Hi, we need a small two-wheel-drive robot car that drives around a room and avoids obstacles, for our school and hobby range. It's sold as a kit under our brand and made for us under contract, about 20,000 a year. Pupils put it together with hand tools, no soldering, and reprogram it all term. I want the kit to leave the factory at 16 dollars or less. The maker has the usual network for this trade: presswork, turning, milling, die casting, board assembly, plastic and rubber moulding, wire forming, printing and bought-in electronics.

It should stay within 200 long, 170 wide and 130 mm high, and under 500 g ready to run. It must hold 0.4 m/s on hard floor and thin carpet through a 45-minute lesson on one set of batteries, while carrying 100 g of added modules plus 20 g on the forward sensor. It should see a wall 2 m away, check 80 degrees to either side without turning the car, and notice a chair leg 20 cm off its front corners. Telling black tape from a white floor would open up more lessons. Pupils will press plugs in with 30 N and leave it pushing against a wall. One switch has to stop all movement, even with the USB lead in.

Our lessons are written for Uno R3 controllers, so it has to take one: 68.6 x 53.3 mm, four 3.2 mm holes, standard pin rows. Drive units and wheels should swap with the common hobby ones: body 22.5 x 18.8 mm, two M3 holes 17.5 apart and 20.5 behind the shaft, shaft 5.4 mm across and 3.7 over its flats.

# The design

**What the lesson asks of the wheels**

I allow 417 g for the car. With 120 g of payload the weight is 0.537 × 9.81 = 5.3 N. Taking carpet drag as a tenth of that, each wheel needs 0.53 N × 33 mm / 2 = 0.009 N m. A 66 mm wheel does 0.4 m/s at 116 rpm.

The hard loads come from people. A 30 N push on a plug plus the weight is 35 N. A plug may stand well to one side, but the caster then takes a share, so the nearer wheel sees about 20 N. Against a wall the tyres can push with about 3 N before they slip, and without a bumper the forward sensor would meet the wall first.

**Two driven wheels and a tail caster**

Four driven wheels would fit in 200 mm, but they need two more drives and driver channels, and they scrub sideways in every turn. Two wheels and a bought swivel caster steer by speed difference and cost less.

The caster swivels 80 mm behind the axle. That leaves the nose free for sensors and puts the cells over the caster. The price is that hard braking can lift the tail. I estimate tipping at 0.59 g empty but only 0.18 g loaded, so the program must ramp the wheels. From 0.69 m/s to rest in 0.5 s is 0.14 g. Two nylon pillars under the nose, each with a nylon screw's head as its foot, are the skids that catch the car when a program doesn't ramp.

**The circuit board is the chassis**

A moulded tray would still need a driver board, sensor boards and wiring between them. One FR4 board 1.6 mm thick and 124 mm wide does all of it, and removes a mould and a bundle of wires. That choice serves the price most. At the nose the board runs out in a tongue 56 mm wide, which is the bumper and needs no part of its own.

A plug over the controller puts the 30 N push between the gearmotors, 57 mm apart. A strip as long as the gearbox, less the nut window, is 25 mm wide: (30 × 57 / 4) / (25 × 1.6² / 6) = 40 MPa, against roughly 300 MPa for the laminate.

**Hanging the drives**

The gearmotors lie under the board with their motors to the rear. The board rests directly on them, at 33 + 11.25 = 44.25 mm above the floor. Bent brackets would add screws and angle errors. Instead, two flat steel T-plates per drive drop through notches, and two M3 bolts clamp plates and gearbox together.

The tongue of board between each pair is 18.9 mm wide and the gearbox 18.8, so the upper bolt pinches the board and fixes the wheel's toe. The upper nut stands 0.25 mm or more above the board's underside, so it gets a window. Plate, bolt head and rim edge leave 0.43 mm between head and rim, which limits the plate to about 1.5 mm.

**A plastic gearbox in a fixed envelope**

A size 130 brushed motor turns at 9,500 rpm on 6 V. One crown stage and three spur stages give 26/8 × 36/9 × 28/17 × 31/14 = 47.4, so 200 rpm and 0.69 m/s. Metal gears would serve no load here:

- Stall on full cells, which sag to 8.3 V, is about (8.3 − 2.4) V / 7.1 ohm = 0.83 A, or 0.16 × (0.83 − 0.15) = 0.11 N m at the wheel.
- The last gear then carries 0.11 / 7.75 mm = 14 N, about 40 MPa at the root of the 14-tooth pinion driving it. Acetal yields at about 60.
- Steady need is 0.009 N m against a rating of 0.02.

Two axes 11.15 mm apart carry the three spur stages, with the second gear idling on the output shaft. Nylon and acetal alternate through the first three meshes. The last is acetal on acetal, at the lowest speed and in grease.

At 40,000 of each a year, gears, ABS case halves and rims are injection moulded, so the shaft's long journal and the bosses inside the case carry draft. The shaft runs straight in the ABS case. With 20 N at the wheel it sees 20 × 15.5 / 10.3 mm³ = 30 MPa in bending, where the flats begin.

**Wheels**

The ABS rim is pressed onto the shaft's flats and kept there by a tapping screw. Its seat for the tyre needs two slides in the mould. The tyre is pressed natural rubber, stretched over the lips without glue so that pupils can fit it.

**One rangefinder that turns**

Three fixed ultrasonic modules would each see a narrow cone and leave gaps between them. One HC-SR04 on an SG90 servo looks anywhere within 90 degrees each way. Both are cheap modules with many suppliers.

The servo hangs 15.9 mm below its ears, over a socket 8.5 mm high, so its post is 25 mm long and leaves 0.6 mm. A hard pad, stuck on the socket, fills that gap, so that the board takes a push on the head. A small adapter board joins horn, module and ribbon. Infrared pairs watch the front corners, and two reflective sensors under the nose look at the floor.

**Power and the one switch**

Driver and fuse take about 2.2 V. Four alkaline cells sagging to 4.8 V would leave 2.6 V and less than 0.30 m/s, which is too slow. Two protected 14500 lithium cells give 7.4 V. Near empty, at 6.4 V, they still leave 4.2 V. Carpet takes 0.21 A, or 1.2 V in the motor's 6 ohm, against 0.9 V when it runs free: 0.69 × (4.2 − 1.2) / (6 − 0.9) is just over 0.4 m/s.

The slide switch cuts the supply to both motors and the servo. A diode keeps USB power on the controller and rangefinder only.

**Wires and stacking**

The controller stands on 11 mm posts. Two six-wire ribbons and the servo lead run beneath it and climb beside it to a plug-on shield. The four-wire head ribbon has a free loop for the full sweep. Motor plugs have two ways and the cell plug three, so the cell plug fits no motor socket.

**Building and mending it**

Boards and gearmotors come assembled. Then:

1. Fit the posts and skids, hold each drive up under the board, drop in its plates and bolt it through.
2. Fit the cell holder, pass its plug through the slot, plug in the motor leads, and add the caster.
3. Add controller, shield, servo, adapter and rangefinder.
4. Plug in the ribbons, stretch on the tyres, push on the wheels, drive their screws, and insert the cells.

Screwdrivers, hex keys and spanners of 4.5 and 5.5 mm do all of it. Driver chip and rangefinder unplug for replacement, and once the shield is unplugged, the controller comes off its posts with four screws.

**Check against the brief**

- Size: met. 152.6 wide and 116.7 high; 194.5 long with the caster trailing, as the roller then passes the tail by 4.5. The bumper stays the foremost point however the head is turned.
- Mass: 417 g estimated, 7 g of it in skids, pad and bumper, to be weighed.
- 0.4 m/s: to be tested. On paper the loaded car does 0.54 m/s on carpet at 7.4 V, but only just 0.4 with the cells near empty.
- 45 minutes: met on paper. 0.8 Ah / 0.5 A is 1.6 h on hard floor, and about an hour with both motors at rated torque.
- Payload: carried, but only with ramped speeds. An unramped reversal still tips the car. Pupils write their own programs, so the skids must catch it. Their feet hang 6.9 mm above the floor, to clear thin carpet, and 20 mm to the side of the floor sensors. The car leans by 7° at most. With its loaded weight about 55 mm up, that moves the weight ahead by 22 × sin 7° = 3 of the 10 mm that it lies behind the axle, so the car drops back onto its caster. Skids and bumper put 3.4 × 60 + 3.3 × 80 = 470 g mm ahead of the axle. Without them the loaded car would tip at 0.2 g, with them at (530 × 55 × 0.2 − 470) / (537 × 55) = 0.18 g. The ramp's 0.14 g stays below that. I don't make it longer, as it already takes 0.69 × 0.5 / 2 = 0.17 m to stop, of the 20 cm at which the corners should see.
- Wall at 2 m: to be tested. The module is rated to 4 m at 5 V, but gets 4.7 V behind the diode.
- Side view: 90 degrees nominal against 80. The horn's 21 teeth can set it 8.6 degrees off, which leaves 81 on one side, so the servo's true travel must be measured. Corner range: to be tested.
- Black tape: to be tested. The sensors hang 38 mm up, high for their kind, and I expect only white against matt black, indoors.
- 30 N on a plug: met on paper, except in the shafts. Over the controller it is 40 MPa in the board and 30 MPa in the shafts, half of acetal's yield. The sharp corner where the flats begin can nearly double that, so it needs a radius and a repeated-load test. Ahead of the axle the car tips by 7° onto its skids, and the board between them sees (30 × 62 / 4) / (25 × 1.6² / 6) = 44 MPa. On the head the servo's one ear alone would see 30 × 22 / (12.2 × 2.4² / 6) = 56 MPa, close to what its plastic takes, so the pad under the servo takes the push. The plug stands 4.5 mm behind the pad and the post 20.2 mm ahead of it. The ear then holds 30 × 4.5 / 20.2 = 6.7 N, 2.5 mm from its root, or 1.4 MPa. Servos of different makes may not hang equally deep, so the pad's thickness must be checked with each.
- Pushing at a wall: met on paper for the force of a steady push, not yet met for its heat or for a crash. 3 N on the rangefinder, 10 mm above the socket, would put about 170 MPa in the module's four pins, so the bumper meets the wall instead. It stands 9 mm ahead of even a turned head, and still 2 mm when the car is down on its skids. It lies between the infrared pairs and below their axes. If the car is left pushing, the tyres slip at 3 N, which asks 1.5 N × 33 mm = 0.05 N m of each gearmotor, over its rated 0.02. At 0.05 / 0.16 + 0.15 = 0.46 A a fuse that trips at 0.6 A may hold, and the driver sheds 2 × 0.46 A × 2.2 V = 2 W with only its thermal shutdown to guard it. Motors and driver must be tried like this for a whole lesson. At 2.5 times the rated torque a trial isn't enough: the deck needs a cut-out between 0.28 and 0.46 A, or the car needs drives and a driver rated for the push. In a crash at speed the head's own weight can still bend the pins. The module is replaceable, but it still needs a brace on the adapter, which isn't in the model yet.
- One switch: met by the circuit.
- Controller, drive body and bolts: met, with the Uno's pattern, a body of 22.5 × 18.8 and bolts 17.5 apart, 20.5 behind the shaft. The shaft has its nominal size at the gearbox and tapers to 3.52 over the flats at its tips, so other makers' wheels need a trial fit. Our rim's socket narrows from 3.65 to 3.48, too tight for a straight 3.7 shaft, and must be reshaped to fit other drives.
- Hand tools, no soldering: met. Reprogramming: met, as the USB socket opens behind the right wheel and D0 and D1 stay free for loading.
- 16 dollars: not costed. The board as chassis, moulded gears, flat plates and common modules serve it.

The single servo post stays open. Holding the servo's 0.15 N m stall by friction would take about 470 N in an M2 screw, so a blocked head may twist the servo on its post. Before release it needs a second post, under the rear ear and slotted to let the servo's lead out.

The model that follows has the skids, the pad and the bumper. I hold back its release until all three are tried and the changes named above are made, and all of these count toward the price I have yet to work out.

design.py (build123d, millimetres) builds the pieces and their assembly, and ends with product, the parts list, where each made piece names the folder of its shop programs. Its other words: bodies: what moves as one, the first standing still; joins: how the copies of a body hold; joints: a tree, each at 0 in the pose drawn; holds_by: the pair that keeps a setting, or hand, or load; stops: copies that meet at the end of a range; couples: gears, screws, belts and cables; rolls: how it runs on the floor; cables: drawn only; order: each copy with the way it comes from, and how far; show: about six seconds of the product at work; along: threaded on before the wire is fixed; carries: the load of its use; yearly: how many are made in a year; spec: the ratings, loads, sizes and flows of such a product; drives: what moves each axis; tools: tool points with their payload. Part 1 of 3:

FILE: design.py
"""Two-wheel obstacle-avoiding robot car on a circuit-board chassis. The axle is y = 0, the nose points to -y, the car's left is +x."""

import math
from functools import cache

from build123d import *


UP = (Align.CENTER, Align.CENTER, Align.MIN)
DOWN = (Align.CENTER, Align.CENTER, Align.MAX)
SIDES = (-1, 1)  # right, left

# Wheel
WHEEL_D = 66
TRACK = 127
TYRE_W = 25.6
TYRE_WALL = 2.2
CROWN_HALF, CROWN_DROP = 9.5, 1  # half width of the crowned band, and how far it falls
SHOULDER_R = 28.6  # where the shoulder runs into the sidewall
BEAD_W, BEAD_STRETCH = 1.7, 0.6  # the beads are moulded this much under the seat's radius, and grip it
TREAD_PITCHES = 32
RING_GROOVES = (2.2, 5.9)  # from the middle
RING_GROOVE_DEPTH, SIPE_DEPTH, GROOVE_W = 0.8, 0.6, 0.6
SIPES = (  # one pitch of one half of the tread, as (across, round)
    ((13.5, 2.4), (8, 2.4), (6.9, 0.4)),
    ((13.5, 1), (8.9, 1), (7.6, -1.2), (5.9, -0.9)),
    ((13.5, -0.4), (9.9, -0.4), (8.4, -2.8), (5.9, -2.4)),
    ((5.9, 0.2), (4.3, 0.8), (3, 2.8)),
    ((5.9, -3.1), (4.3, -2.5), (3, -0.5)),
    ((2.2, -0.4), (0.3, 0.6)),
)
RIM_D, RIM_W = 52, 25
RIM_SEAT_R, RIM_BORE_R = 24.7, 23.3
RIM_LIP, RIM_EDGE = 1.2, 1.3  # the rounded edge clears the motor bolts' heads
BEAD_RIB_H, BEAD_RIB_W = 0.9, 1.2
SPOKES = 5
SPOKE_TIP_W, SPOKE_ROOT_R, SPOKE_BLEND = 4.8, 9.4, 4.5
SPOKE_T, SPOKE_EDGE = 3, 0.5
STAR_SINK, STAR_DISH = 1, 1.5  # the star lies below the rim's face, and falls toward its tips
SPOKE_SKIN, SPOKE_SKIRT, SPOKE_RIB_W, SPOKE_RIB_H = 1.5, 1, 1, 5.5  # the spokes are channels with a middle rib
CUP_D, CUP_DEPTH, RIM_WALL = 13.4, 7, 1.6
HUB_D, HUB_DEPTH, HUB_GRIP = 8.6, 8, 0.04  # the flats carry the torque
HUB_SCREW_D, HUB_SCREW_L, HUB_SCREW_HOLE = 1.7, 8, 1.9  # draws the hub onto the shaft's taper
DRAFT, BORE_DRAFT = 1, 0.6
AXLE_Z = WHEEL_D / 2

# Gearmotor, to the sizes of the TT standard. In its own frame X points to the nose and the shaft is Z, outboard.
DRIVE_X = 38
CASE_H, CASE_T = 22.5, 18.8
CASE_FRONT, CASE_BACK = 11.3, 26.3
CASE_WALL, CASE_CORNER, CASE_EDGE, CASE_ROOT = 1.2, 5, 0.5, 0.3
LUG_X, LUG_W, LUG_T, LUG_HOLE = 14, 5, 3, 2.8
NECK_L, NECK_WALL, NECK_PLAY = 10.7, 1, 0.05
HOOK_X, HOOK_L, HOOK_W, HOOK_H = -31, 2.6, 4, 1.3
NECK_WINDOW_L, NECK_WINDOW_W = 2, 6  # ahead of the hook
BOLT_X, BOLT_PITCH, BOLT_HOLE, BOLT_BOSS = -20.5, 17.5, 3.2, 5.3
CASE_SCREW_X, CASE_SCREW_PITCH, CASE_SCREW_BOSS = -23.4, 11.4, 4.6
CASE_SCREW_D, CASE_SCREW_L, CASE_SCREW_HEAD, CASE_SCREW_SINK = 1.7, 13, 3.5, 1.5
PEG_D, PEG_L, PEG_BOSS = 1.4, 2, 3.4
PEGS = [(x, side * y) for x, y in ((8.1, 8.1), (-7, 9.4)) for side in SIDES]
SHAFT_D, SHAFT_FLATS, SHAFT_OUT, SHAFT_CORE = 5.4, 3.7, 9, 1.9  # at the collar; the ends are drafted from there
SHAFT_PILOT, CORES_MEET = 1.45, 2  # the shaft's outboard core is the hub screw's pilot
RUNNING_PLAY, GEAR_PLAY, END_PLAY = 0.16, 0.12, 0.15  # shaft in the case, gears on pin and shaft, along the axes; all run in silicone grease
LEAD_IN = 0.3  # at the mouth of each bore
SHAFT_BOSS, COLLAR_H = 7.65, 0.6
PIN_D, PIN_L, PIN_GRIP, PIN_BOSS, STUD_H = 2, 18, 0.03, 4, 2
PIN_OVERLENGTH = 0.5  # the blind seats take the longest pin of ISO 2338
MODULE, PRESSURE_ANGLE = 0.5, 20
# The pin stands nearer the shaft than the pitch circles ask, as the teeth push the gears apart within their play.
# With all of that play taken up (centres 11.35) the spur stages keep contact ratios of 1.19, 1.37 and 1.34.
MESH_CLOSE = 0.1
TOOTH = (1, 1.45, 0.16)  # addendum, dedendum and thinning for backlash, in modules
FAST_TEETH = ((0.85, 1.5, 0.05), (1.1, 1.45, 0.27))  # pinion and wheel of the first spur stage: long teeth, with the backlash taken off the wheel
PINION_TOOTH, CROWN_BACKLASH = (0.8, 1.25, 0.08), 0.08  # contact ratio 1.24 at the crown's pitch circle, 1.15 with the play of pin and motor taken up
PINION_TEETH, CROWN_TEETH, PINION_SHIFT = 8, 26, 0.45
PINION_SEAT, PINION_CAP, PINION_GRIP = 4.5, 0.8, 0.08  # the motor's shaft is pressed in until it meets the closed end
STAGES = ((9, 36, 0.5), (17, 28, 0.1), (14, 31, 0.2))  # pinion, wheel and profile shift
CROWN_RING = (6.15, 7)  # radii of the crown's teeth
CROWN_Z = (-4.2, -2.75, -1.7)  # back, roots, tips
THRUST_RING_D, THRUST_RING_W = 10, 1  # the crown's back lies on it, close behind the teeth
SECOND_Z = (-1, 1.2, 5.25)  # wheel from, pinion from, end
IDLER_PILOT, IDLER_PILOT_PLAY = 0.6, 0.4  # a recess over the case's boss centres the second gear until the shaft is in
THIRD_Z = (3.1, 5, 8.05)
OUTPUT_Z = (5.4, 7.8)
MOTOR_D, MOTOR_FLATS, MOTOR_L, MOTOR_CAP = 20.1, 15.1, 25, 5  # size 130
MOTOR_SHAFT_D, MOTOR_SHAFT_L, MOTOR_BOSS_D, MOTOR_BOSS_H = 2, 9.5, 6.1, 1.6
MOTOR_TAB_Y, MOTOR_TAB_L, MOTOR_RPM = 7, 3, 9500
CAN_WALL, ARMATURE_D, ARMATURE_L = 0.6, 13, 9
STRAP_T, STRAP_W, STRAP_FRONT, STRAP_BEND = 0.8, 10, -28, 2
STRAP_PULL = 0.35  # it is moulded this much short, and draws the motor into its seat
PLATE_T, PLATE_W, PLATE_EDGE = 1.52, 10, 4
PLATE_HEAD_W, PLATE_HEAD_H, PLATE_HOLE = 13, 3, 3.4  # the holes' play takes up the deck's thickness
PLATE_CORNER, PLATE_ROOT = 1, 0.4
PLATE_UNDERCUT = 0.9  # the roots run into the stem at 45 degrees, so the ears lie flat beside a close notch
PIN_X = MESH_CLOSE - MODULE * sum(STAGES[0][:2]) / 2
CASE_INSIDE = CASE_T / 2 - CASE_WALL
PIN_SEAT_END = PIN_L + PIN_OVERLENGTH + END_PLAY - CASE_INSIDE
NECK_FLAT = MOTOR_FLATS / 2 + NECK_PLAY + NECK_WALL
SHAFT_END = CASE_T / 2 + SHAFT_OUT
HUB_END = DRIVE_X + SHAFT_END - HUB_DEPTH - TRACK / 2
BOLTS = [(BOLT_X, side * BOLT_PITCH / 2) for side in SIDES]
CASE_SCREWS = [(CASE_SCREW_X, side * CASE_SCREW_PITCH / 2) for side in SIDES]
DRIVE_RATIO = CROWN_TEETH / PINION_TEETH * math.prod(wheel / pinion for pinion, wheel, _ in STAGES)

# Deck
BOARD_T = 1.6
DECK_W, NOSE_Y, NOSE_R = 124, -72, 75
TAIL_Y, TAIL_R = 100, 18
BUMPER_Y, BUMPER_W, BUMPER_R = -90, 56, 8  # a tongue that meets a wall ahead of a turned head, even with the car down on its skids
ARCH_X, ARCH_L = 48.6, 68  # cut-outs for the wheels
ROUTER_R = 0.5
# The upper motor bolt draws each pair of plates shut on the tongue of deck between their notches, which sets the wheel's toe and holds the drive.
# The tongue is wider than the gearbox, and the gearbox gives a further 0.15 under the bolt's 400 N: together they cover the scatter of router and mould.
TONGUE_PINCH = 0.1
NOTCH_DEPTH, NOTCH_PLAY, NOTCH_RELIEF = 3.7, 0.15, 1.2  # the corners are relieved for the plates' square edges
NUT_WINDOW_W, NUT_WINDOW_L, NUT_WINDOW_GAP = 11, 12.4, 0.2  # for the upper nut and its spanner
LEAD_SLOT_AT, LEAD_SLOT_L, LEAD_SLOT_W, LEAD_SLOT_R = (-41, 80), 12, 9.5, 2  # the cells' plug passes through it
WIRE_HOLE_Y, WIRE_HOLE_D = 59, 7  # for the leads of added modules
TAIL_HOLES = [(side * 47, 93) for side in SIDES]  # for added modules
SKIDS, SKID_H = [(side * 31, -60) for side in SIDES], 35  # pillars that catch the nose, out of the line sensors' view
HOLE_M2, HOLE_M25, HOLE_M3 = 2.2, 2.7, 3.2
TONGUE_W, NOTCH_L = CASE_T + TONGUE_PINCH, PLATE_W + NOTCH_PLAY
NUT_WINDOW_X = DRIVE_X - TONGUE_W / 2 - PLATE_T - NUT_WINDOW_GAP - NUT_WINDOW_W / 2
DECK_LOW = AXLE_Z + CASE_H / 2
DECK_TOP = DECK_LOW + BOARD_T

# Headers, sockets and jumper plugs at 2.54 pitch
PITCH, PIN_SQUARE, PIN_OUT, PIN_TAIL, PIN_HOLE = 2.54, 0.64, 6, 3, 1
SOCKET_H, SOCKET_W = 8.5, 2.5
CONTACT_GRIP = 0.02
PIN_SEAT = PIN_SQUARE - CONTACT_GRIP
PLUG_H, SERVO_PLUG_H = 12.2, 14
WIRE_D = 1.3
XH_PITCH, XH_ENDS, XH_H, XH_L, XH_MOUTH, XH_PLUG_OUT = 2.5, 2.4, 6.1, 7, 9.2, 2  # JST XH, side entry
MOTOR_WAYS, SUPPLY_WAYS = 2, 3  # the cells' plug has an empty middle way, and is too wide for a motor's socket
LEAD_D, LEAD_HOLE, DIP_HOLE = 0.5, 0.9, 0.8

# Parts on the deck
LAMP_D, LAMP_H, LAMP_FLANGE_D, LAMP_FLANGE_H = 3.2, 5.8, 3.9, 1
GREEN_LAMPS = [(x, -58) for x in (-23, -11.5, 11.5, 23)]
POWER_LAMP = (-56.5, 88)
IR_D, IR_L, IR_FLANGE_D, IR_HEIGHT, IR_REACH = 5, 8.6, 5.8, 3.3, 2.5
EMITTERS = [(side * 52, -37) for side in SIDES]
RECEIVERS = [(side * 45, -38) for side in SIDES]
TRIMMER_W, TRIMMER_H, TRIMMER_PITCH, KNOB_D, KNOB_H = 6.4, 4.6, 5, 4.6, 2
TRIMMERS = [(-44, -29), (-31, -52.5), (31, -52.5), (44, -29)]
SENSOR_W, SENSOR_L, SENSOR_H = 5.7, 5, 5.8
LINE_SENSORS = [(side * 11, -66) for side in SIDES]
DRIVER_AT, DIP_ROWS, DIP_WAYS, DIP_SOCKET_H, DIP_H, DIP_W = (-15.5, -44.5), 7.62, 8, 4.2, 3.3, 6.4
DRIVER_HEADER, SENSOR_HEADER = (-16, -31.5), (31.5, -32)
SPARE_HEADERS = [(-34 + side * PITCH / 2, -35.5) for side in SIDES]
AUX_HEADER, NOSE_SOCKET = (-1.5, -30), (0, -46.5)
SWITCH_AT, SWITCH_W, SWITCH_L, SWITCH_H, SWITCH_KNOB, SWITCH_TRAVEL = (-56.5, 76), 7, 9, 4, 2.6, 2.2
MOTOR_SOCKETS = [(side * 44, 68) for side in SIDES]
SUPPLY_SOCKET = (-26, 94)

# Controller and shield, to the Uno R3 pattern, from the corner by the barrel socket
UNO_AT = (-40, 3.5)  # the front left post clears the motor plate's ear, however its corners stand
UNO_L, UNO_W, UNO_TAB, UNO_CORNER = 68.6, 53.3, 2.5, 1
UNO_HOLES = [(13.97, 2.54), (15.24, 50.8), (66.04, 7.62), (66.04, 35.56)]
UNO_ROWS = [(8, 36.83, 2.54), (6, 57.15, 2.54), (10, 30.23, 50.8), (8, 54.61, 50.8)]  # ways and middle
SHIELD_ROWS = [(ways, x, y + math.copysign(PITCH, UNO_W / 2 - y)) for ways, x, y in UNO_ROWS]
UNO_POST_H, UNO_POST_AF = 11, 4.5
JACK_Y, JACK_W, JACK_H, JACK_OUT, JACK_L, JACK_AXIS, JACK_BARREL = 7.8, 9, 11, 1.8, 13.4, 6.5, 8  # DC-005
USB_Y, USB_W, USB_H, USB_OUT, USB_L = 38.1, 12, 10.8, 6.2, 16
CAPACITORS, CAPACITOR_D, CAPACITOR_H = [(18, 9.5), (25, 9.5)], 6.3, 5.4
SHIELD_CORNER = 2
SHIELD_HEADERS = {"sensors": (6, 4.8, 18.5), "driver": (6, 8.6, 18.5), "ranger": (4, 13.6, 16), "servo": (3, 11.2, 47.5)}  # ways and middle; their tails clear the barrel and USB sockets by 1
BUTTON_W, BUTTON_H, BUTTON_LEGS = 6, 3.4, (4.5, 6.5)
BUTTONS = [(17.7, 6.5), (5.5, 48.6)]
SHIELD_LAMPS = [(23.9, 3.6), (23.9, 8.9)]
BREADBOARD_AT, BREADBOARD_L, BREADBOARD_W, BREADBOARD_H = (45.3, 29), 45, 34.5, 8.5
UNO_LOW = DECK_TOP + UNO_POST_H
SHIELD_LOW = UNO_LOW + BOARD_T + SOCKET_H + PITCH
UNO_POSTS = [(UNO_AT[0] + x, UNO_AT[1] + y) for x, y in UNO_HOLES]

# Servo, SG90, from the underside of its ears on the output axis
PAN_Y, PAN_RANGE = -47.5, 90
POST_H, POST_AF, POST_THREAD, POST_THREAD_L = 25, 4.5, 2, 6
POST_DRILL, POST_DRILL_L, POST_CHAMFER = 1.6, 7.5, 0.3
SERVO_L, SERVO_W, SERVO_AXIS, SERVO_WALL = 22.8, 12.2, 6.1, 0.9
SERVO_UP, SERVO_SEAM, SERVO_DOWN = 6.6, 8.7, 15.9
EARS_L, EAR_T, EAR_PITCH = 32.3, 2.4, 27.8
TURRET_D, TURRET_H, SMALL_TURRET_D = 11.2, 3.8, 5.6
SPLINE_D, SPLINE_TOP, SPLINE_TEETH = 4.8, 14.2, 21
SERVO_CENTRES, SERVO_PIN_D = 5.3, 1
SERVO_STAGES = ((9, 47), (10, 38), (8, 32), (7, 23))
SERVO_GEAR_Z = ((0.6, 1.5, 3), (1.8, 2.8, 5), (3.2, 4.5, 9.3))  # wheel from, pinion from, end
SERVO_OUTPUT_Z, SERVO_SHIFT = (5.1, 9.3), 0.5
SERVO_TEETH = ((0.65, 1.25, 0.16), (1, 1.25, 0.16))  # pinions and wheels
SERVO_MOTOR_D, SERVO_MOTOR_FLATS, SERVO_MOTOR_L = 10, 8, 12
SERVO_LEAD_Z = -14
HORN_LOW, HORN_TOP, HORN_T, HORN_HUB, HORN_REACH, HORN_TIP, HORN_HOLES = 11.6, 15.7, 1.8, 6.4, 10, 4, 13
HORN_SPARE_HOLES, HORN_SPARE_D = (9, 17), 1  # pair by pair
SERVO_MID = SERVO_AXIS - SERVO_L / 2
SERVO_TIES = [(x, SERVO_MID + y) for x in (-4.8, 4.8) for y in (-10.1, 10.1)]
SERVO_Z = DECK_TOP + POST_H
POST_Y = PAN_Y + SERVO_MID - EAR_PITCH / 2
PAD_T = POST_H - SERVO_DOWN - SOCKET_H  # fills the gap between the servo and the nose socket

# Head, from the pan axis
ADAPTER_W, ADAPTER_L, ADAPTER_CORNER, ADAPTER_HOLE = 17.5, 30, 0.5, 4.5
RANGER_SOCKET_Y, RANGER_HEADER_Y = -9.4, 5.5
RANGER_W, RANGER_H, RANGER_T, RANGER_SETBACK, RANGER_PINS_Z = 45, 20, 1.2, 3.4, 1.6  # HC-SR04
CAN_D, CAN_L, CAN_PITCH, MESH_D = 16, 12, 25.5, 13
ADAPTER_LOW = SERVO_Z + HORN_TOP

# Caster and cells
CASTER_Y, CASTER_TRAIL, CASTER_SWUNG = 80, 12, -75
ROLLER_D, ROLLER_W, ROLLER_AXLE = 25, 13, 4
CASTER_PLATE, CASTER_HOLES, CASTER_T, RACE_D, RACE_H = (38, 32), (30, 24), 1, 23, 4.5
CASTER_WAIST, CASTER_WAIST_R = 2, 30  # the plate's ends are hollow between its holes
CASTER_POST_H, CASTER_POST_AF = 10, 5.5
HOLDER_L, HOLDER_W, HOLDER_H, HOLDER_FLOOR, HOLDER_WALL, HOLDER_LIP = 58, 32, 15, 2, 1.2, 0.3
CELL_D, CELL_L, CELL_PITCH, CELL_BAY = 14.3, 52.5, 15, 14.6  # size 14500 with its protection
SPACER_D, SPACER_H, HOLDER_SCREW_PITCH = 6, 3, 18
NUT_H, LOCK_NUT_H = 2.4, 4  # M3: ISO 4032, ISO 10511
CASTER_TOP = DECK_LOW - CASTER_POST_H
CASTER_POSTS = [(a * CASTER_HOLES[0] / 2, CASTER_Y + b * CASTER_HOLES[1] / 2) for a in SIDES for b in SIDES]
HOLDER_SCREWS = [(side * HOLDER_SCREW_PITCH / 2, CASTER_Y) for side in SIDES]
HOLDER_Z = DECK_TOP + SPACER_H


# Lead patterns of the soldered parts, in the order of their pin numbers


def row(ways, pitch=PITCH):
    return [((k - (ways - 1) / 2) * pitch, 0) for k in range(ways)]


TRIMMER_LEADS = [(-TRIMMER_PITCH / 2, TRIMMER_PITCH / 2), (0, -TRIMMER_PITCH / 2), (TRIMMER_PITCH / 2, TRIMMER_PITCH / 2)]
SENSOR_LEADS = [(a * PITCH * 0.7, b * PITCH / 2) for a in SIDES for b in SIDES]
DIP_LEADS = [(side * DIP_ROWS / 2, side * y) for side in SIDES for y, _ in row(DIP_WAYS)]
SWITCH_LEADS = [(side * PITCH * 0.7, y) for side in SIDES for y, _ in row(3)]
BUTTON_LEADS = [(a * BUTTON_LEGS[0] / 2, b * BUTTON_LEGS[1] / 2) for a in SIDES for b in SIDES]


def seat(at, turn=0, under=False):
    """Where a soldered part sits on a board whose underside is z = 0."""
    return Pos(*at, 0 if under else BOARD_T) * Rot(0, 0, turn) * Rot(0, 180 * under, 0)


# reference: seat, leads, hole
DECK_PARTS = {
    **{f"D{k + 1}": (seat(at), row(2), LEAD_HOLE) for k, at in enumerate([*GREEN_LAMPS, POWER_LAMP, *EMITTERS])},
    **{f"Q{k + 1}": (seat(at), row(2), LEAD_HOLE) for k, at in enumerate(RECEIVERS)},
    **{f"RV{k + 1}": (seat(at), TRIMMER_LEADS, PIN_HOLE) for k, at in enumerate(TRIMMERS)},
    **{f"U{k + 4}": (seat(at, under=True), SENSOR_LEADS, DIP_HOLE) for k, at in enumerate(LINE_SENSORS)},
    "U1": (seat(DRIVER_AT), DIP_LEADS, DIP_HOLE),
    "SW1": (seat(SWITCH_AT), SWITCH_LEADS, PIN_HOLE),
    "J1": (seat(SUPPLY_SOCKET, -90, True), row(SUPPLY_WAYS, XH_PITCH), PIN_HOLE),
    **{f"J{k + 2}": (seat(at, -90 * side, True), row(MOTOR_WAYS, XH_PITCH), PIN_HOLE) for k, (side, at) in enumerate(zip(SIDES, MOTOR_SOCKETS))},
    "J4": (seat(DRIVER_HEADER), row(6), PIN_HOLE),
    "J5": (seat(SENSOR_HEADER), row(6), PIN_HOLE),
    "J6": (seat(AUX_HEADER), row(2), PIN_HOLE),
    "J7": (seat(NOSE_SOCKET), row(4), PIN_HOLE),
    **{f"J{k + 8}": (seat(at, 90), row(4), PIN_HOLE) for k, at in enumerate(SPARE_HEADERS)},
}
SHIELD_PARTS = {
    **{f"J{k + 1}": (seat((x, y), under=True), row(ways), PIN_HOLE) for k, (ways, x, y) in enumerate(UNO_ROWS)},
    **{f"J{k + 5}": (seat((x, y)), row(ways), PIN_HOLE) for k, (ways, x, y) in enumerate(SHIELD_ROWS)},
    **{f"J{k + 9}": (seat((x, y), 90), row(ways), PIN_HOLE) for k, (ways, x, y) in enumerate(SHIELD_HEADERS.values())},
    **{f"SW{k + 1}": (seat(at), BUTTON_LEADS, 1.1) for k, at in enumerate(BUTTONS)},
    **{f"D{k + 1}": (seat(at, 90), row(2), LEAD_HOLE) for k, at in enumerate(SHIELD_LAMPS)},
}
ADAPTER_PARTS = {"J1": (seat((0, RANGER_HEADER_Y)), row(4), PIN_HOLE), "J2": (seat((0, RANGER_SOCKET_Y)), row(4), PIN_HOLE)}
DECK_SCREWS = {HOLE_M2: [(0, POST_Y)], HOLE_M25: UNO_POSTS, HOLE_M3: CASTER_POSTS + HOLDER_SCREWS + TAIL_HOLES + SKIDS}
ADAPTER_SCREWS = {HOLE_M2: row(2, HORN_HOLES), ADAPTER_HOLE: [(0, 0)]}


def leads_of(part):
    place, leads, _ = part
    return [tuple((place * Pos(*lead)).position)[:2] for lead in leads]


def drill_pattern(parts, screws):
    with BuildSketch() as holes:
        for d, places in [*((part[2], leads_of(part)) for part in parts.values()), *screws.items()]:
            with Locations(*places):
                Circle(d / 2)
    return holes.sketch


# Boards


def deck_outline():
    with BuildSketch() as outline:
        with Locations((0, NOSE_Y + NOSE_R)):
            Circle(NOSE_R)
            Rectangle(DECK_W, NOSE_R, align=(Align.CENTER, Align.MAX), mode=Mode.INTERSECT)
        with Locations((0, (TAIL_Y - ARCH_L / 2) / 2)):
            Rectangle(DECK_W, TAIL_Y + ARCH_L / 2)
        fillet(outline.vertices().group_by(Axis.Y)[-1], TAIL_R)
        with Locations((0, BUMPER_Y)):
            RectangleRounded(BUMPER_W, PAN_Y - BUMPER_Y, BUMPER_R, align=(Align.CENTER, Align.MIN))
        for side in SIDES:  # where the bumper runs into the nose
            fillet(outline.vertices().sort_by_distance((side * BUMPER_W / 2, NOSE_Y, 0))[0], BUMPER_R)
        for side in SIDES:
            with Locations((side * (ARCH_X + DECK_W / 2), 0)):
                RectangleRounded(DECK_W, ARCH_L, 2 * ROUTER_R, mode=Mode.SUBTRACT)
            with Locations((side * NUT_WINDOW_X, -BOLT_X)):
                RectangleRounded(NUT_WINDOW_W, NUT_WINDOW_L, ROUTER_R, mode=Mode.SUBTRACT)
            with Locations((side * DRIVE_X, -BOLT_X)):  # notches for the two plates
                with GridLocations(TONGUE_W + NOTCH_DEPTH, 0, 2, 1):
                    Rectangle(NOTCH_DEPTH, NOTCH_L, mode=Mode.SUBTRACT)
                with GridLocations(TONGUE_W, NOTCH_L - NOTCH_RELIEF, 2, 2):
                    Circle(NOTCH_RELIEF / 2, mode=Mode.SUBTRACT)
        with Locations(LEAD_SLOT_AT):
            RectangleRounded(LEAD_SLOT_W, LEAD_SLOT_L, LEAD_SLOT_R, mode=Mode.SUBTRACT)
        with Locations((0, WIRE_HOLE_Y)):
            Circle(WIRE_HOLE_D / 2, mode=Mode.SUBTRACT)
    return outline.sketch


def shield_outline():
    with BuildSketch() as outline:
        RectangleRounded(UNO_L, UNO_W, SHIELD_CORNER, align=(Align.MIN, Align.MIN))
    return outline.sketch


def adapter_outline():
    with BuildSketch() as outline:
        RectangleRounded(ADAPTER_W, ADAPTER_L, ADAPTER_CORNER)
    return outline.sketch


def bare_board(outline, holes):
    with BuildPart() as board:
        extrude(outline, BOARD_T, dir=(0, 0, 1))
        extrude(holes, BOARD_T, dir=(0, 0, 1), mode=Mode.SUBTRACT)
    return board.part


def make_deck():
    return bare_board(deck_outline(), drill_pattern(DECK_PARTS, DECK_SCREWS))


def make_shield():
    return bare_board(shield_outline(), drill_pattern(SHIELD_PARTS, {}))


def make_adapter():
    return bare_board(adapter_outline(), drill_pattern(ADAPTER_PARTS, ADAPTER_SCREWS))


# Wheel


def slope(length, angle=DRAFT):
    return length * math.tan(math.radians(angle))


def polar(radius, angle):
    return radius * math.cos(angle), radius * math.sin(angle)


def tyre_section(sink=0):
    """The solid section out to the running face, or to sink below it."""
    r, half = WHEEL_D / 2 - sink, TYRE_W / 2 - sink
    with BuildSketch(Plane.XZ) as section:
        with BuildLine():
            crown = ThreePointArc((r - CROWN_DROP, -CROWN_HALF), (r, 0), (r - CROWN_DROP, CROWN_HALF))
            for side, end in zip(SIDES, (0, 1)):
                TangentArc(crown @ end, (SHOULDER_R, side * half), tangent=(crown % end) * side)
            Polyline((SHOULDER_R, half), (RIM_D / 2, RIM_W / 2 - sink), (RIM_D / 2, sink - RIM_W / 2), (SHOULDER_R, -half))
        make_face()
    return section.sketch


def stroke(points, width):
    """The corners of a band of that width along a broken line."""
    line = [Vector(p) for p in points]
    normals = [Vector((b - a).Y, (a - b).X).normalized() for a, b in zip(line, line[1:])]
    mitres = [(a + b) * (width / 2 / (1 + a.dot(b))) for a, b in zip(normals[:1] + normals, normals + normals[-1:])]
    return [p + m for p, m in zip(line, mitres)] + [p - m for p, m in zip(line, mitres)][::-1]


def tread_pitch():
    """The sipes of one pitch; the two halves are half a pitch out of step."""
    floor = tyre_section(SIPE_DEPTH)
    with BuildPart() as sipes:
        for side in SIDES:
            out = polar(1, side * math.pi / TREAD_PITCHES / 2)
            with BuildSketch(Plane((0, 0, 0), x_dir=(0, 0, -1), z_dir=out).offset(SHOULDER_R + 1)):
                for sipe in SIPES:
                    with BuildLine():
                        Polyline(*stroke([(side * across, along) for across, along in sipe], GROOVE_W), close=True)
                    make_face()
            extrude(amount=WHEEL_D / 2 - SHOULDER_R, dir=out)
        revolve(floor.moved(Rot(0, 0, 180)), Axis.Z, mode=Mode.SUBTRACT)
    return sipes.part


def make_tyre():
    lip, inside, bead = RIM_W / 2 - RIM_LIP, WHEEL_D / 2 - TYRE_WALL, RIM_SEAT_R - BEAD_STRETCH
    section, sipes = tyre_section(), tread_pitch()
    with BuildPart() as tyre:
        with BuildSketch(Plane.XZ):
            add(section.moved(Plane.XZ.location.inverse()))
            Polygon((bead, 0.3 - lip), (RIM_D / 2, -lip), (RIM_D / 2, lip), (bead, lip - 0.3), align=None)  # beads, behind the rim's lips
            with BuildLine():
                crown = ThreePointArc((inside - 0.7, 1.2 - CROWN_HALF), (inside, 0), (inside - 0.7, CROWN_HALF - 1.2))
                for side, end in zip(SIDES, (0, 1)):
                    shoulder = TangentArc(crown @ end, (SHOULDER_R - 1, side * (TYRE_W / 2 - TYRE_WALL - 0.4)), tangent=(crown % end) * side)
                    Polyline(shoulder @ 1, (RIM_SEAT_R, side * (lip - BEAD_W)), (RIM_BORE_R, side * (lip - BEAD_W)), (RIM_BORE_R, 0))
            make_face(mode=Mode.SUBTRACT)
            for across in RING_GROOVES:
                floor = WHEEL_D / 2 - CROWN_DROP * (across / CROWN_HALF) ** 2 - RING_GROOVE_DEPTH
                with Locations((floor, across), (floor, -across)):
                    Rectangle(2, GROOVE_W, align=(Align.MIN, Align.CENTER), mode=Mode.SUBTRACT)
        revolve(axis=Axis.Z)
        with PolarLocations(0, TREAD_PITCHES):
            add(sipes, mode=Mode.SUBTRACT)
    return tyre.part


def star_face(radius):
    """Height of the spokes' outer face."""
    return RIM_W / 2 - STAR_SINK - STAR_DISH * max(radius - SPOKE_ROOT_R, 0) / (RIM_BORE_R - SPOKE_ROOT_R)


def shaft_section(size=0):
    with BuildSketch() as section:
        Circle((SHAFT_D + size) / 2)
        Rectangle(SHAFT_FLATS + size, 2 * SHAFT_D, mode=Mode.INTERSECT)
    return section.sketch


def drafted_bore(d, depth):
    """A cored hole along Z that has its size at the far end, and widens toward z = 0."""
    with BuildPart() as bore:
        Cone(d / 2 + slope(depth, BORE_DRAFT), d / 2, depth, align=UP)
    return bore.part


def star_outline():
    step, tip = 2 * math.pi / SPOKES, math.asin(SPOKE_TIP_W / 2 / RIM_SEAT_R)
    with BuildSketch() as star:
        Polygon(*[polar(r, math.pi / 2 + k * step + a) for k in range(SPOKES) for r, a in ((RIM_SEAT_R, -tip), (RIM_SEAT_R, tip), (SPOKE_ROOT_R, step / 2))], align=None)
        fillet(star.vertices().sort_by_distance((0, 0, 0))[:SPOKES], SPOKE_BLEND)
    return star.sketch


def dished(outline, inner, outer, depths):
    """What lies within an outline and two radii, between two depths under the spokes' face."""
    radii = (inner, SPOKE_ROOT_R, outer)
    with BuildPart() as dish:
        with BuildSketch(Plane.XZ):
            Polygon(*[(r, star_face(r) - depths[1]) for r in radii], *[(r, star_face(r) - depths[0]) for r in radii[::-1]], align=None)
        revolve(axis=Axis.Z)
        extrude(outline, RIM_W, dir=(0, 0, 1), mode=Mode.INTERSECT)
    return dish.part


def make_rim():
    half, mid_wall = RIM_W / 2, (RIM_BORE_R + RIM_SEAT_R) / 2
    face, waist = star_face(0), star_face(RIM_BORE_R) - SPOKE_SKIN / 2
    floor, socket, rib = face - CUP_DEPTH, HUB_END + HUB_DEPTH, half - RIM_LIP - BEAD_W
    cup, bore = CUP_D / 2, SHAFT_D / 2
    root = cup + RIM_WALL / 2
    flats = shaft_section(-HUB_GRIP - 2 * slope(SHAFT_OUT - HUB_DEPTH - COLLAR_H, BORE_DRAFT))
    star = dished(star_outline(), root, mid_wall, (0, SPOKE_T))
    channels = dished(offset(star_outline(), -SPOKE_SKIRT, kind=Kind.INTERSECTION), root, RIM_BORE_R - 0.5, (SPOKE_SKIN, 2 * SPOKE_T))
    with BuildPart() as rim:
        add(star)
        dish = rim.faces().filter_by(GeomType.CONE).sort_by(Axis.Z)[-1]
        fillet([edge for edge in dish.edges() if edge.geom_type not in (GeomType.CIRCLE, GeomType.LINE)], SPOKE_EDGE)
        add(channels, mode=Mode.SUBTRACT)
        for k in range(SPOKES):  # a rib behind each spoke, falling with the dish
            with BuildSketch(Plane.YZ.rotated((0, 0, 90 + k * 360 / SPOKES)).offset(root)):
                with Locations((0, face - SPOKE_RIB_H - 0.5)):
                    Trapezoid(SPOKE_RIB_W, SPOKE_RIB_H, 90 + BORE_DRAFT, align=(Align.CENTER, Align.MIN))
            extrude(amount=mid_wall - root, dir=(*polar(mid_wall - root, math.pi / 2 + 2 * math.pi * k / SPOKES), -STAR_DISH))
        with BuildSketch(Plane.XZ) as barrel:
            seat_side = [(RIM_D / 2, half), (RIM_D / 2, half - RIM_LIP), (RIM_SEAT_R, half - RIM_LIP - 0.2), (RIM_SEAT_R, rib), (RIM_SEAT_R + BEAD_RIB_H, rib - 0.2), (RIM_SEAT_R + BEAD_RIB_H, rib - BEAD_RIB_W), (RIM_SEAT_R, rib - BEAD_RIB_W - 0.2)]
            Polygon(*[(r, -z) for r, z in seat_side], *seat_side[::-1], (RIM_BORE_R + slope(half - waist, 2), half), (RIM_BORE_R, waist), (RIM_BORE_R + slope(half + waist, 0.6), -half), align=None)
            fillet([barrel.vertices().group_by(Axis.Y)[end].sort_by(Axis.X)[0] for end in (0, -1)], RIM_EDGE)
        revolve(axis=Axis.Z)
        with BuildSketch(Plane.XZ) as hub:  # cup and hub
            under = floor - RIM_WALL
            Polygon((0, HUB_END), (HUB_D / 2, HUB_END), (HUB_D / 2 + slope(under - HUB_END), under), (cup + RIM_WALL - slope(CUP_DEPTH), under), (cup + RIM_WALL, face), (cup, face),
                    (cup - slope(CUP_DEPTH, 2), floor), (bore + slope(floor - socket), floor), (bore, socket + RIM_WALL), (0, socket + RIM_WALL), align=None)
            for corner in ((cup, face), (cup, floor), (HUB_D / 2, under), (cup + RIM_WALL, under)):
                fillet(hub.vertices().sort_by_distance((*corner, 0))[0], SPOKE_EDGE)
        revolve(axis=Axis.Z)
        extrude(flats.moved(Pos(0, 0, HUB_END)), HUB_DEPTH, taper=BORE_DRAFT, mode=Mode.SUBTRACT)  # socket for the TT shaft, with its taper
        chamfer(rim.faces().sort_by(Axis.Z)[0].inner_wires()[0].edges(), 0.4)
        Cylinder(HUB_SCREW_HOLE / 2, RIM_W, mode=Mode.SUBTRACT)
    return rim.part


# Gears


def mouths(part, z, d):
    """The full circles of that diameter at that height."""
    return [edge for edge in part.edges().filter_by(GeomType.CIRCLE) if edge.is_closed and abs(edge.arc_center.Z - z) < 0.01 and abs(2 * edge.radius - d) < 0.1]


def half_tooth(radius, teeth, module, shift, thinning):
    """Half the angle that an involute tooth takes up at that radius."""
    pressure = math.radians(PRESSURE_ANGLE)
    at = math.acos(min(module * teeth / 2 * math.cos(pressure) / radius, 1))
    return (math.pi / 2 + 2 * shift * math.tan(pressure) - thinning) / teeth + math.tan(pressure) - pressure - math.tan(at) + at


def gear_outline(teeth, module, shift, gap_at=None, form=TOOTH):
    """An involute wheel with a tooth on +X, or with a gap at the angle given."""
    pitch, (addendum, dedendum, thinning) = module * teeth / 2, form
    root, tip = pitch - module * (dedendum - shift), pitch + module * (addendum + shift)
    foot = max(pitch * math.cos(math.radians(PRESSURE_ANGLE)), root + 0.1 * module)
    flank = [(r, half_tooth(r, teeth, module, shift, thinning)) for r in (foot, (2 * foot + tip) / 3, tip)]
    step = 2 * math.pi / teeth
    start = 0 if gap_at is None else math.radians(gap_at) + step / 2
    edges = []
    for k in range(teeth):
        a = start + k * step
        rise, fall = ([Vector(polar(r, a + way * half)) for r, half in flank] for way in (-1, 1))
        gap = [fall[0], Vector(polar(root, a + flank[0][1])), Vector(polar(root, a + step - flank[0][1])), Vector(polar(foot, a + step - flank[0][1]))]
        edges += [Edge.make_three_point_arc(*rise), Edge.make_line(rise[2], fall[2]), Edge.make_three_point_arc(*fall[::-1]), *(Edge.make_line(p, q) for p, q in zip(gap, gap[1:]))]
    return Face(Wire(edges))


def compound_gear(wheel, pinion, levels, bore):
    low, step, top = levels
    with BuildPart() as gear:
        extrude(wheel.moved(Pos(0, 0, low)), step - low, dir=(0, 0, 1))
        extrude(pinion.moved(Pos(0, 0, step)), top - step, dir=(0, 0, 1))
        Cylinder(bore / 2, 2 * CASE_T, mode=Mode.SUBTRACT)
    return gear.part


def make_pinion():
    with BuildPart() as pinion:
        extrude(gear_outline(PINION_TEETH, MODULE, PINION_SHIFT, form=PINION_TOOTH), PINION_CAP + PINION_SEAT, dir=(0, 0, 1))
        with Locations((0, 0, PINION_CAP)):
            Cylinder((MOTOR_SHAFT_D - PINION_GRIP) / 2, PINION_SEAT, align=UP, mode=Mode.SUBTRACT)  # pressed on the knurl of the motor's shaft
        chamfer(mouths(pinion, PINION_CAP + PINION_SEAT, MOTOR_SHAFT_D - PINION_GRIP), LEAD_IN)
    return pinion.part


def crown_tooth():
    """A face-gear tooth: at each radius it is the rack that rolls with the motor's pinion."""
    _, root, tip = CROWN_Z
    sections = []
    for radius in CROWN_RING:
        rolling = radius * PINION_TEETH / CROWN_TEETH
        lean = math.tan(math.acos(MODULE * PINION_TEETH / 2 * math.cos(math.radians(PRESSURE_ANGLE)) / rolling))
        half = rolling * (math.pi / PINION_TEETH - half_tooth(rolling, PINION_TEETH, MODULE, PINION_SHIFT, PINION_TOOTH[2])) - CROWN_BACKLASH
        top = min(tip, -rolling + (half - 0.1) / lean)
        sections.append(Wire.make_polygon([(radius, side * (half - (z + rolling) * lean), z) for side, z in ((-1, root), (1, root), (1, top), (-1, top))]))
    return Solid.make_loft(sections, ruled=True)


def make_crown_gear():
    back, root, _ = CROWN_Z
    teeth, _, shift = STAGES[0]
    tooth = crown_tooth()
    with BuildPart() as gear:
        with Locations((0, 0, back)):
            Cylinder(CROWN_RING[1] + 0.05, root - back, align=UP)
        with PolarLocations(0, CROWN_TEETH, start_angle=180 / CROWN_TEETH):
            add(tooth)
        extrude(gear_outline(teeth, MODULE, shift, form=FAST_TEETH[0]).moved(Pos(0, 0, root)), THIRD_Z[0] - END_PLAY - root, dir=(0, 0, 1))
        Cylinder((PIN_D + GEAR_PLAY) / 2, CASE_T, mode=Mode.SUBTRACT)
        chamfer(mouths(gear, back, PIN_D + GEAR_PLAY), LEAD_IN)
    return gear.part


def journal(z):
    """Radius of the output shaft's long journal, which is drafted from the gear to the inboard end."""
    return SHAFT_D / 2 + slope(z + CASE_T / 2 + COLLAR_H, BORE_DRAFT)


def make_second_gear():
    (low, _, top), pilot = SECOND_Z, (SHAFT_BOSS + IDLER_PILOT_PLAY) / 2
    narrow, wide = (journal(z) + GEAR_PLAY / 2 for z in (low, top))
    blank = compound_gear(gear_outline(STAGES[0][1], MODULE, -STAGES[0][2], 180, FAST_TEETH[1]), gear_outline(STAGES[1][0], MODULE, STAGES[1][2], 180), SECOND_Z, SHAFT_D)
    with BuildPart() as gear:
        add(blank)
        with Locations((0, 0, low)):
            Cone(narrow, wide, top - low, align=UP, mode=Mode.SUBTRACT)  # the bore has the journal's taper, and bears along its length
            Cone(pilot + LEAD_IN, pilot, IDLER_PILOT, align=UP, mode=Mode.SUBTRACT)
        chamfer(mouths(gear, top, 2 * wide), LEAD_IN)
    return gear.part


def make_third_gear():
    blank = compound_gear(gear_outline(STAGES[1][1], MODULE, -STAGES[1][2]), gear_outline(STAGES[2][0], MODULE, STAGES[2][2]), THIRD_Z, PIN_D + GEAR_PLAY)
    with BuildPart() as gear:
        add(blank)
        chamfer(mouths(gear, THIRD_Z[0], PIN_D + GEAR_PLAY), LEAD_IN)
    return gear.part


def make_output_shaft():
    (low, top), end = OUTPUT_Z, -CASE_T / 2 - COLLAR_H
    flats = shaft_section()
    with BuildPart() as shaft:
        for turn in (0, 180):
            extrude(flats.moved(Rot(turn, 0, 0) * Pos(0, 0, -end)), SHAFT_END + end, taper=BORE_DRAFT)
        chamfer(shaft.edges().group_by(Axis.Z)[0] + shaft.edges().group_by(Axis.Z)[-1], 0.3)
        Cylinder(SHAFT_D / 2, -end, align=UP)  # outer journal
        with Locations((0, 0, end)):
            Cone(journal(end), journal(low), low - end, align=UP)
        extrude(gear_outline(STAGES[2][1], MODULE, -STAGES[2][2], 180).moved(Pos(0, 0, low)), top - low, dir=(0, 0, 1))
        with Locations((0, 0, top)):
            Cylinder(SHAFT_BOSS / 2, CASE_INSIDE - END_PLAY - top, align=UP)  # thrust collar
        with Locations((0, 0, CORES_MEET)):  # cored from both ends
            for turn, mouth, length in ((0, SHAFT_PILOT, SHAFT_END - CORES_MEET), (180, SHAFT_CORE, SHAFT_END + CORES_MEET)):
                Cone(mouth / 2 - slope(length, BORE_DRAFT), mouth / 2, length, rotation=(turn, 0, 0), align=UP, mode=Mode.SUBTRACT)
    return shaft.part


# Gearbox case


def motor_section(size=0):
    """The flat-sided can, across X."""
    with BuildSketch(Plane.YZ) as section:
        Circle(MOTOR_D / 2 + size)
        Rectangle(2 * MOTOR_D, MOTOR_FLATS + 2 * size, mode=Mode.INTERSECT)
    return section.sketch


def case_outline(inset=0):
    with BuildSketch() as outline:
        with Locations(((CASE_FRONT - CASE_BACK) / 2, 0)):
            Rectangle(CASE_FRONT + CASE_BACK - 2 * inset, CASE_H - 2 * inset)
        fillet(outline.vertices().group_by(Axis.X)[-1], CASE_CORNER - inset)
    return outline.sketch


@cache
def case_half():
    """What both halves share, above the parting."""
    outside, inside, neck, pocket = case_outline(), case_outline(CASE_WALL), motor_section(NECK_PLAY + NECK_WALL), motor_section(NECK_PLAY)
    bolt_hole = drafted_bore(BOLT_HOLE, CASE_T / 2)
    with BuildPart() as room:
        extrude(inside, CASE_INSIDE, taper=DRAFT)
        fillet(room.faces().sort_by(Axis.Z)[-1].edges(), CASE_ROOT)
        for places, boss in ((BOLTS, BOLT_BOSS), (CASE_SCREWS, CASE_SCREW_BOSS), (PEGS, PEG_BOSS)):
            with Locations(*places):
                Cone(boss / 2, boss / 2 + slope(CASE_INSIDE), CASE_INSIDE, align=UP, mode=Mode.SUBTRACT)
    with BuildPart() as seat:  # for the motor
        extrude(pocket.moved(Pos(CASE_WALL - CASE_BACK, 0, 0)), MOTOR_L, dir=(-1, 0, 0))
        split(bisect_by=Plane((-CASE_BACK, 0, MOTOR_FLATS / 2), z_dir=(1, 0, slope(1))), keep=Keep.BOTTOM)
    with BuildPart() as half:
        extrude(outside, CASE_T / 2, taper=BORE_DRAFT)
        fillet(half.faces().sort_by(Axis.Z)[-1].edges(), CASE_EDGE)
        extrude(neck.moved(Pos(CASE_WALL / 2 - CASE_BACK, 0, 0)), NECK_L + CASE_WALL / 2, dir=(-1, 0, 0))
        split(bisect_by=Plane.XY, keep=Keep.TOP)
        split(bisect_by=Plane.YZ.rotated((0, DRAFT, 0)).offset(-CASE_BACK - NECK_L), keep=Keep.TOP)
        add(seat.part, mode=Mode.SUBTRACT)
        with BuildSketch() as lug:
            with Locations((CASE_FRONT - CASE_WALL / 2, 0)):
                Rectangle(LUG_X + LUG_W / 2 - CASE_FRONT + CASE_WALL / 2, LUG_W, align=(Align.MIN, Align.CENTER))
            fillet(lug.vertices().group_by(Axis.X)[-1], CASE_EDGE)
            with Locations((LUG_X, 0)):
                Circle(LUG_HOLE / 2, mode=Mode.SUBTRACT)
        extrude(amount=LUG_T / 2)
        with BuildSketch(Plane.XZ):  # hook for the strap, with its ramp to the rear
            Polygon((HOOK_X, NECK_FLAT), (HOOK_X, NECK_FLAT + HOOK_H), (HOOK_X - 1, NECK_FLAT + HOOK_H), (HOOK_X - HOOK_L, NECK_FLAT), align=None)
        extrude(amount=HOOK_W / 2, both=True)
        with Locations((HOOK_X, 0, 0)):
            Box(NECK_WINDOW_L, NECK_WINDOW_W, NECK_FLAT, align=(Align.MIN, Align.CENTER, Align.MIN), mode=Mode.SUBTRACT)
        add(room.part, mode=Mode.SUBTRACT)
        with Locations(Location((-CASE_BACK, 0, 0), (0, 90, 0))):
            Cylinder(MOTOR_BOSS_D / 2 + NECK_PLAY, 2 * (CASE_WALL + MOTOR_BOSS_H), mode=Mode.SUBTRACT)  # centres the motor
        with Locations(*BOLTS):
            add(bolt_hole, mode=Mode.SUBTRACT)
    return half.part


def make_outer_case():
    shared, screw_hole, peg_hole = case_half(), drafted_bore(CASE_SCREW_D + 0.2, CASE_T / 2), drafted_bore(PEG_D + 0.05, CASE_INSIDE)
    with BuildPart() as case:
        add(shared)
        with Locations((0, 0, CASE_T / 2)):
            Cylinder(SHAFT_BOSS / 2 + 0.5, COLLAR_H, align=UP)
        with Locations((PIN_X, 0, CASE_T / 2)):
            Cylinder(PIN_BOSS / 2, STUD_H, align=UP)  # locating stud, which also takes the pin's end
        Cylinder((SHAFT_D + RUNNING_PLAY) / 2, CASE_T, align=UP, mode=Mode.SUBTRACT)
        with Locations((PIN_X, 0, 0)):
            Cylinder(PIN_D / 2 + 0.02, PIN_SEAT_END, align=UP, mode=Mode.SUBTRACT)
        with Locations(*PEGS):
            add(peg_hole, mode=Mode.SUBTRACT)  # cored down to the wall
        chamfer(mouths(case, CASE_INSIDE, SHAFT_D + RUNNING_PLAY) + mouths(case, CASE_INSIDE, PIN_D) + mouths(case, 0, peg_hole.bounding_box().size.X), LEAD_IN)
        with Locations(*CASE_SCREWS):
            add(screw_hole, mode=Mode.SUBTRACT)
        with Locations(*[(x, y, CASE_T / 2) for x, y in CASE_SCREWS]):
            Hole(CASE_SCREW_HEAD / 2, CASE_SCREW_SINK)
    return case.part


def make_inner_case():
    shared, pilot = case_half(), drafted_bore(0.75 * CASE_SCREW_D, CASE_INSIDE - 1)
    shaft_boss_top, pin_boss_top, ring_h = SECOND_Z[0] + IDLER_PILOT - END_PLAY, CROWN_Z[0] - END_PLAY, CASE_INSIDE + CROWN_Z[0]
    with BuildPart() as case:
        add(shared, rotation=(180, 0, 0))
        with Locations((PIN_X, 0, -CASE_INSIDE)):  # the teeth press the crown on this ring
            Cone(THRUST_RING_D / 2 + slope(ring_h), THRUST_RING_D / 2, ring_h, align=UP)
            Cone(THRUST_RING_D / 2 - THRUST_RING_W - slope(ring_h), THRUST_RING_D / 2 - THRUST_RING_W, ring_h, align=UP, mode=Mode.SUBTRACT)
        for x, boss, top in ((0, SHAFT_BOSS, shaft_boss_top), (PIN_X, PIN_BOSS, pin_boss_top)):
            height = CASE_INSIDE + top
            with Locations((x, 0, -CASE_INSIDE)):
                Cone(boss / 2 + slope(height), boss / 2, height, align=UP)
        Cone(journal(-CASE_T) + RUNNING_PLAY / 2, journal(0) + RUNNING_PLAY / 2, CASE_T, align=DOWN, mode=Mode.SUBTRACT)
        with Locations((PIN_X, 0, 0)):
            Cylinder((PIN_D - PIN_GRIP) / 2, CASE_INSIDE, align=DOWN, mode=Mode.SUBTRACT)
        chamfer(mouths(case, shaft_boss_top, 2 * journal(shaft_boss_top) + RUNNING_PLAY) + mouths(case, pin_boss_top, PIN_D), LEAD_IN)
        with Locations(*PEGS):
            Cylinder(PEG_D / 2, PEG_L, align=UP)
        chamfer(case.edges().group_by(Axis.Z)[-1], LEAD_IN)
        with Locations(*CASE_SCREWS):
            add(pilot, rotation=(180, 0, 0), mode=Mode.SUBTRACT)  # pilots for the tapping screws
    return case.part


def make_strap():
    back = STRAP_PULL - CASE_BACK - MOTOR_L
    with BuildPart() as strap:
        with BuildSketch(Plane.XZ):
            for grow, mode in ((STRAP_T, Mode.ADD), (0, Mode.SUBTRACT)):
                with Locations((back - grow, 0)):
                    RectangleRounded(2 * MOTOR_L, 2 * (NECK_FLAT + grow), STRAP_BEND + grow, align=(Align.MIN, Align.CENTER), mode=mode)
        extrude(amount=STRAP_W / 2, both=True)
        split(bisect_by=Plane.YZ.offset(STRAP_FRONT), keep=Keep.BOTTOM)
        fillet(strap.edges().filter_by(Axis.Z).group_by(Axis.X)[-1], STRAP_BEND)
        with Locations((HOOK_X, 0, 0)):
            Box(HOOK_L + 0.4, HOOK_W + 0.4, 2 * CASE_T, align=(Align.MAX, Align.CENTER, Align.CENTER), mode=Mode.SUBTRACT)
        with Locations(Location((back, 0, 0), (0, 90, 0))):
            Cylinder(MOTOR_BOSS_D / 2 + 0.1, 4 * STRAP_T, mode=Mode.SUBTRACT)
    return strap.part


def plate_corners():
    """The T-shaped outline as (x, y, radius), from the middle between its holes."""
    foot, shoulder = -BOLT_PITCH / 2 - PLATE_EDGE, DECK_TOP - AXLE_Z
    stem, ear = PLATE_W / 2, PLATE_HEAD_W / 2
    half = [(stem, foot, PLATE_CORNER), (stem, shoulder - PLATE_UNDERCUT, PLATE_ROOT), (stem - PLATE_UNDERCUT, shoulder, PLATE_ROOT),
            (ear, shoulder, PLATE_ROOT), (ear, shoulder + PLATE_HEAD_H, PLATE_CORNER)]
    return half + [(-x, y, r) for x, y, r in half[::-1]]


def make_motor_plate():
    with BuildPart() as plate:
        with BuildSketch() as outline:
            Polygon(*[(x, y) for x, y, _ in plate_corners()], align=None)
            for x, y, radius in plate_corners():
                fillet(outline.vertices().sort_by_distance((x, y, 0))[0], radius)
            with GridLocations(0, BOLT_PITCH, 1, 2):
                Circle(PLATE_HOLE / 2, mode=Mode.SUBTRACT)
        extrude(amount=PLATE_T)
    return plate.part

def make_servo_post():
    point = POST_DRILL / 2 / math.tan(math.radians(59))
    with BuildPart() as post:
        with BuildSketch():
            RegularPolygon(POST_AF / 2, 6, major_radius=False)
        extrude(amount=POST_H)
        with BuildSketch(Plane.XZ):
            end = [(POST_AF / 2, 0), (POST_THREAD / 2, 0), (POST_THREAD / 2, POST_THREAD_L), (POST_DRILL / 2, POST_THREAD_L), (POST_DRILL / 2, POST_DRILL_L), (0, POST_DRILL_L + point)]
            Polygon(*end[::-1], (POST_AF / 2 + 2 * POST_CHAMFER, 2 * POST_CHAMFER), (POST_AF / 2 + 2 * POST_CHAMFER, POST_H - 2 * POST_CHAMFER), *[(r, POST_H - z) for r, z in end], align=None)
        revolve(axis=Axis.Z, mode=Mode.INTERSECT)
    return post.part


# Bought: drive motor, in the gearmotor's frame from the can's front face


def along_x(x):
    return Location((x, 0, 0), (0, 90, 0))


def make_motor_can():
    outside, inside, length = motor_section(), motor_section(-CAN_WALL), MOTOR_L - MOTOR_CAP
    with BuildPart() as can:
        extrude(outside, length, dir=(-1, 0, 0))
        fillet(can.faces().sort_by(Axis.X)[-1].edges(), 0.5)
        for start, depth in ((CAN_WALL, 2), (length - 5, 5)):  # two ferrite magnets line the can between these
            extrude(inside.moved(Pos(-start, 0, 0)), depth, dir=(-1, 0, 0), mode=Mode.SUBTRACT)
        with Locations(along_x(-length)):
            Cylinder(ARMATURE_D / 2 + 0.3, length - CAN_WALL, align=UP, mode=Mode.SUBTRACT)
        with Locations(along_x(0)):
            Cylinder(MOTOR_BOSS_D / 2, MOTOR_BOSS_H, align=UP)  # front bush
            Cylinder(MOTOR_SHAFT_D / 2 + 0.03, 4 * MOTOR_BOSS_H, mode=Mode.SUBTRACT)
        for side in SIDES:
            with BuildSketch(Plane.XY.offset(side * MOTOR_FLATS / 2)):  # two lanced tabs in each flat stop the magnets
                with Locations((-0.55 * length, 0)):
                    RectangleRounded(6.5, 9, 1)
                    RectangleRounded(5.9, 8.4, 0.7, mode=Mode.SUBTRACT)
                    Rectangle(length, 4, mode=Mode.SUBTRACT)
            extrude(amount=-side * CAN_WALL / 2, mode=Mode.SUBTRACT)
    return can.part


def make_motor_cap():
    outside, inside = motor_section(), motor_section(-1.8)
    with BuildPart() as cap:
        extrude(outside.moved(Pos(-MOTOR_L, 0, 0)), MOTOR_CAP, dir=(1, 0, 0))
        fillet(cap.faces().sort_by(Axis.X)[0].edges(), 1.5)
        extrude(inside.moved(Pos(1.5 - MOTOR_L, 0, 0)), MOTOR_CAP, dir=(1, 0, 0), mode=Mode.SUBTRACT)
        with Locations(along_x(-MOTOR_L)):
            Cylinder(MOTOR_BOSS_D / 2, MOTOR_BOSS_H, align=DOWN)  # rear bush
            Cylinder(MOTOR_SHAFT_D / 2 + 0.03, 4 * MOTOR_BOSS_H, mode=Mode.SUBTRACT)
        with Locations(*[(-MOTOR_L, side * MOTOR_TAB_Y, 0) for side in SIDES]):
            Box(2 * MOTOR_TAB_L, 0.4, 2)  # solder tabs
        with Locations(*[Location((1.2 - MOTOR_L - MOTOR_TAB_L, side * MOTOR_TAB_Y, 0), (90, 0, 0)) for side in SIDES]):
            Cylinder(0.5, 1, mode=Mode.SUBTRACT)
        with Locations(*[(3 - MOTOR_L, 0, side * 2.1) for side in SIDES]):
            Box(1.4, MOTOR_D - 3, 0.15)  # leaf brushes
    return cap.part


def armature(diameter, length):
    """Three wound poles about Z."""
    with BuildPart() as poles:
        Cylinder(diameter / 2, length)
        with PolarLocations(diameter / 2, 3):
            Box(0.3 * diameter, 0.14 * diameter, length, mode=Mode.SUBTRACT)
        with PolarLocations(0.22 * diameter, 3, start_angle=60):
            Box(0.28 * diameter, 0.4 * diameter, 1.35 * length)
    return poles.part


def make_motor_rotor():
    poles = armature(ARMATURE_D, ARMATURE_L)
    with BuildPart() as rotor:
        with Locations(along_x(MOTOR_SHAFT_L)):
            Cylinder(MOTOR_SHAFT_D / 2, MOTOR_SHAFT_L + MOTOR_L + MOTOR_BOSS_H, align=DOWN)
        chamfer(rotor.edges().filter_by(GeomType.CIRCLE), LEAD_IN)  # the knurled end is drawn plain
        with Locations(along_x(-ARMATURE_L)):
            add(poles)
        with Locations(along_x(1.6 - MOTOR_L)):
            Cylinder(2, MOTOR_L - 1.6 - CAN_WALL - 0.1, align=UP)  # commutator and thrust sleeve
    return rotor.part


# Bought: servo


def servo_shell(low, top, room_low, room_top):
    with BuildPart() as shell:
        with BuildSketch(Plane.XY.offset(low)):
            with Locations((0, SERVO_MID)):
                RectangleRounded(SERVO_W, SERVO_L, 0.6)
        extrude(amount=top - low)
        chamfer(shell.edges().group_by(Axis.Z)[0] + shell.edges().group_by(Axis.Z)[-1], 0.15)
        with BuildSketch(Plane.XY.offset(room_low)) as room:
            with Locations((0, SERVO_MID)):
                Rectangle(SERVO_W - 2 * SERVO_WALL, SERVO_L - 2 * SERVO_WALL)
            chamfer(room.vertices(), 2.2)
        extrude(amount=room_top - room_low, mode=Mode.SUBTRACT)
        with Locations(*[(x, y, EAR_T) for x, y in SERVO_TIES]):
            Cylinder(0.5, 2 * SERVO_DOWN, align=DOWN, mode=Mode.SUBTRACT)
    return shell.part


def make_servo_base():
    shell = servo_shell(-SERVO_DOWN, -SERVO_SEAM, SERVO_WALL - SERVO_DOWN, -SERVO_SEAM)
    with BuildPart() as base:
        add(shell)
        with Locations((0, SERVO_AXIS, SERVO_LEAD_Z)):
            Box(3 * WIRE_D + 0.4, 3 * SERVO_WALL, WIRE_D + 0.4, mode=Mode.SUBTRACT)  # the lead's way out
        with Locations(*[(x, y, -SERVO_DOWN) for x, y in SERVO_TIES]):
            Cylinder(0.9, 0.7, align=UP, mode=Mode.SUBTRACT)
    return base.part


def make_servo_case():
    shell = servo_shell(-SERVO_SEAM, 0, -SERVO_SEAM, -SERVO_WALL)
    with BuildPart() as case:
        add(shell)
        with Locations((0, 0), (0, -2 * SERVO_CENTRES)):
            Cylinder(SERVO_PIN_D, 4 * SERVO_WALL, mode=Mode.SUBTRACT)
        with Locations((0, -SERVO_CENTRES)):
            Cylinder(1.2, SERVO_GEAR_Z[0][0] - 0.1, align=UP)
            Cylinder(SERVO_PIN_D / 2, 4 * SERVO_WALL, mode=Mode.SUBTRACT)
    return case.part
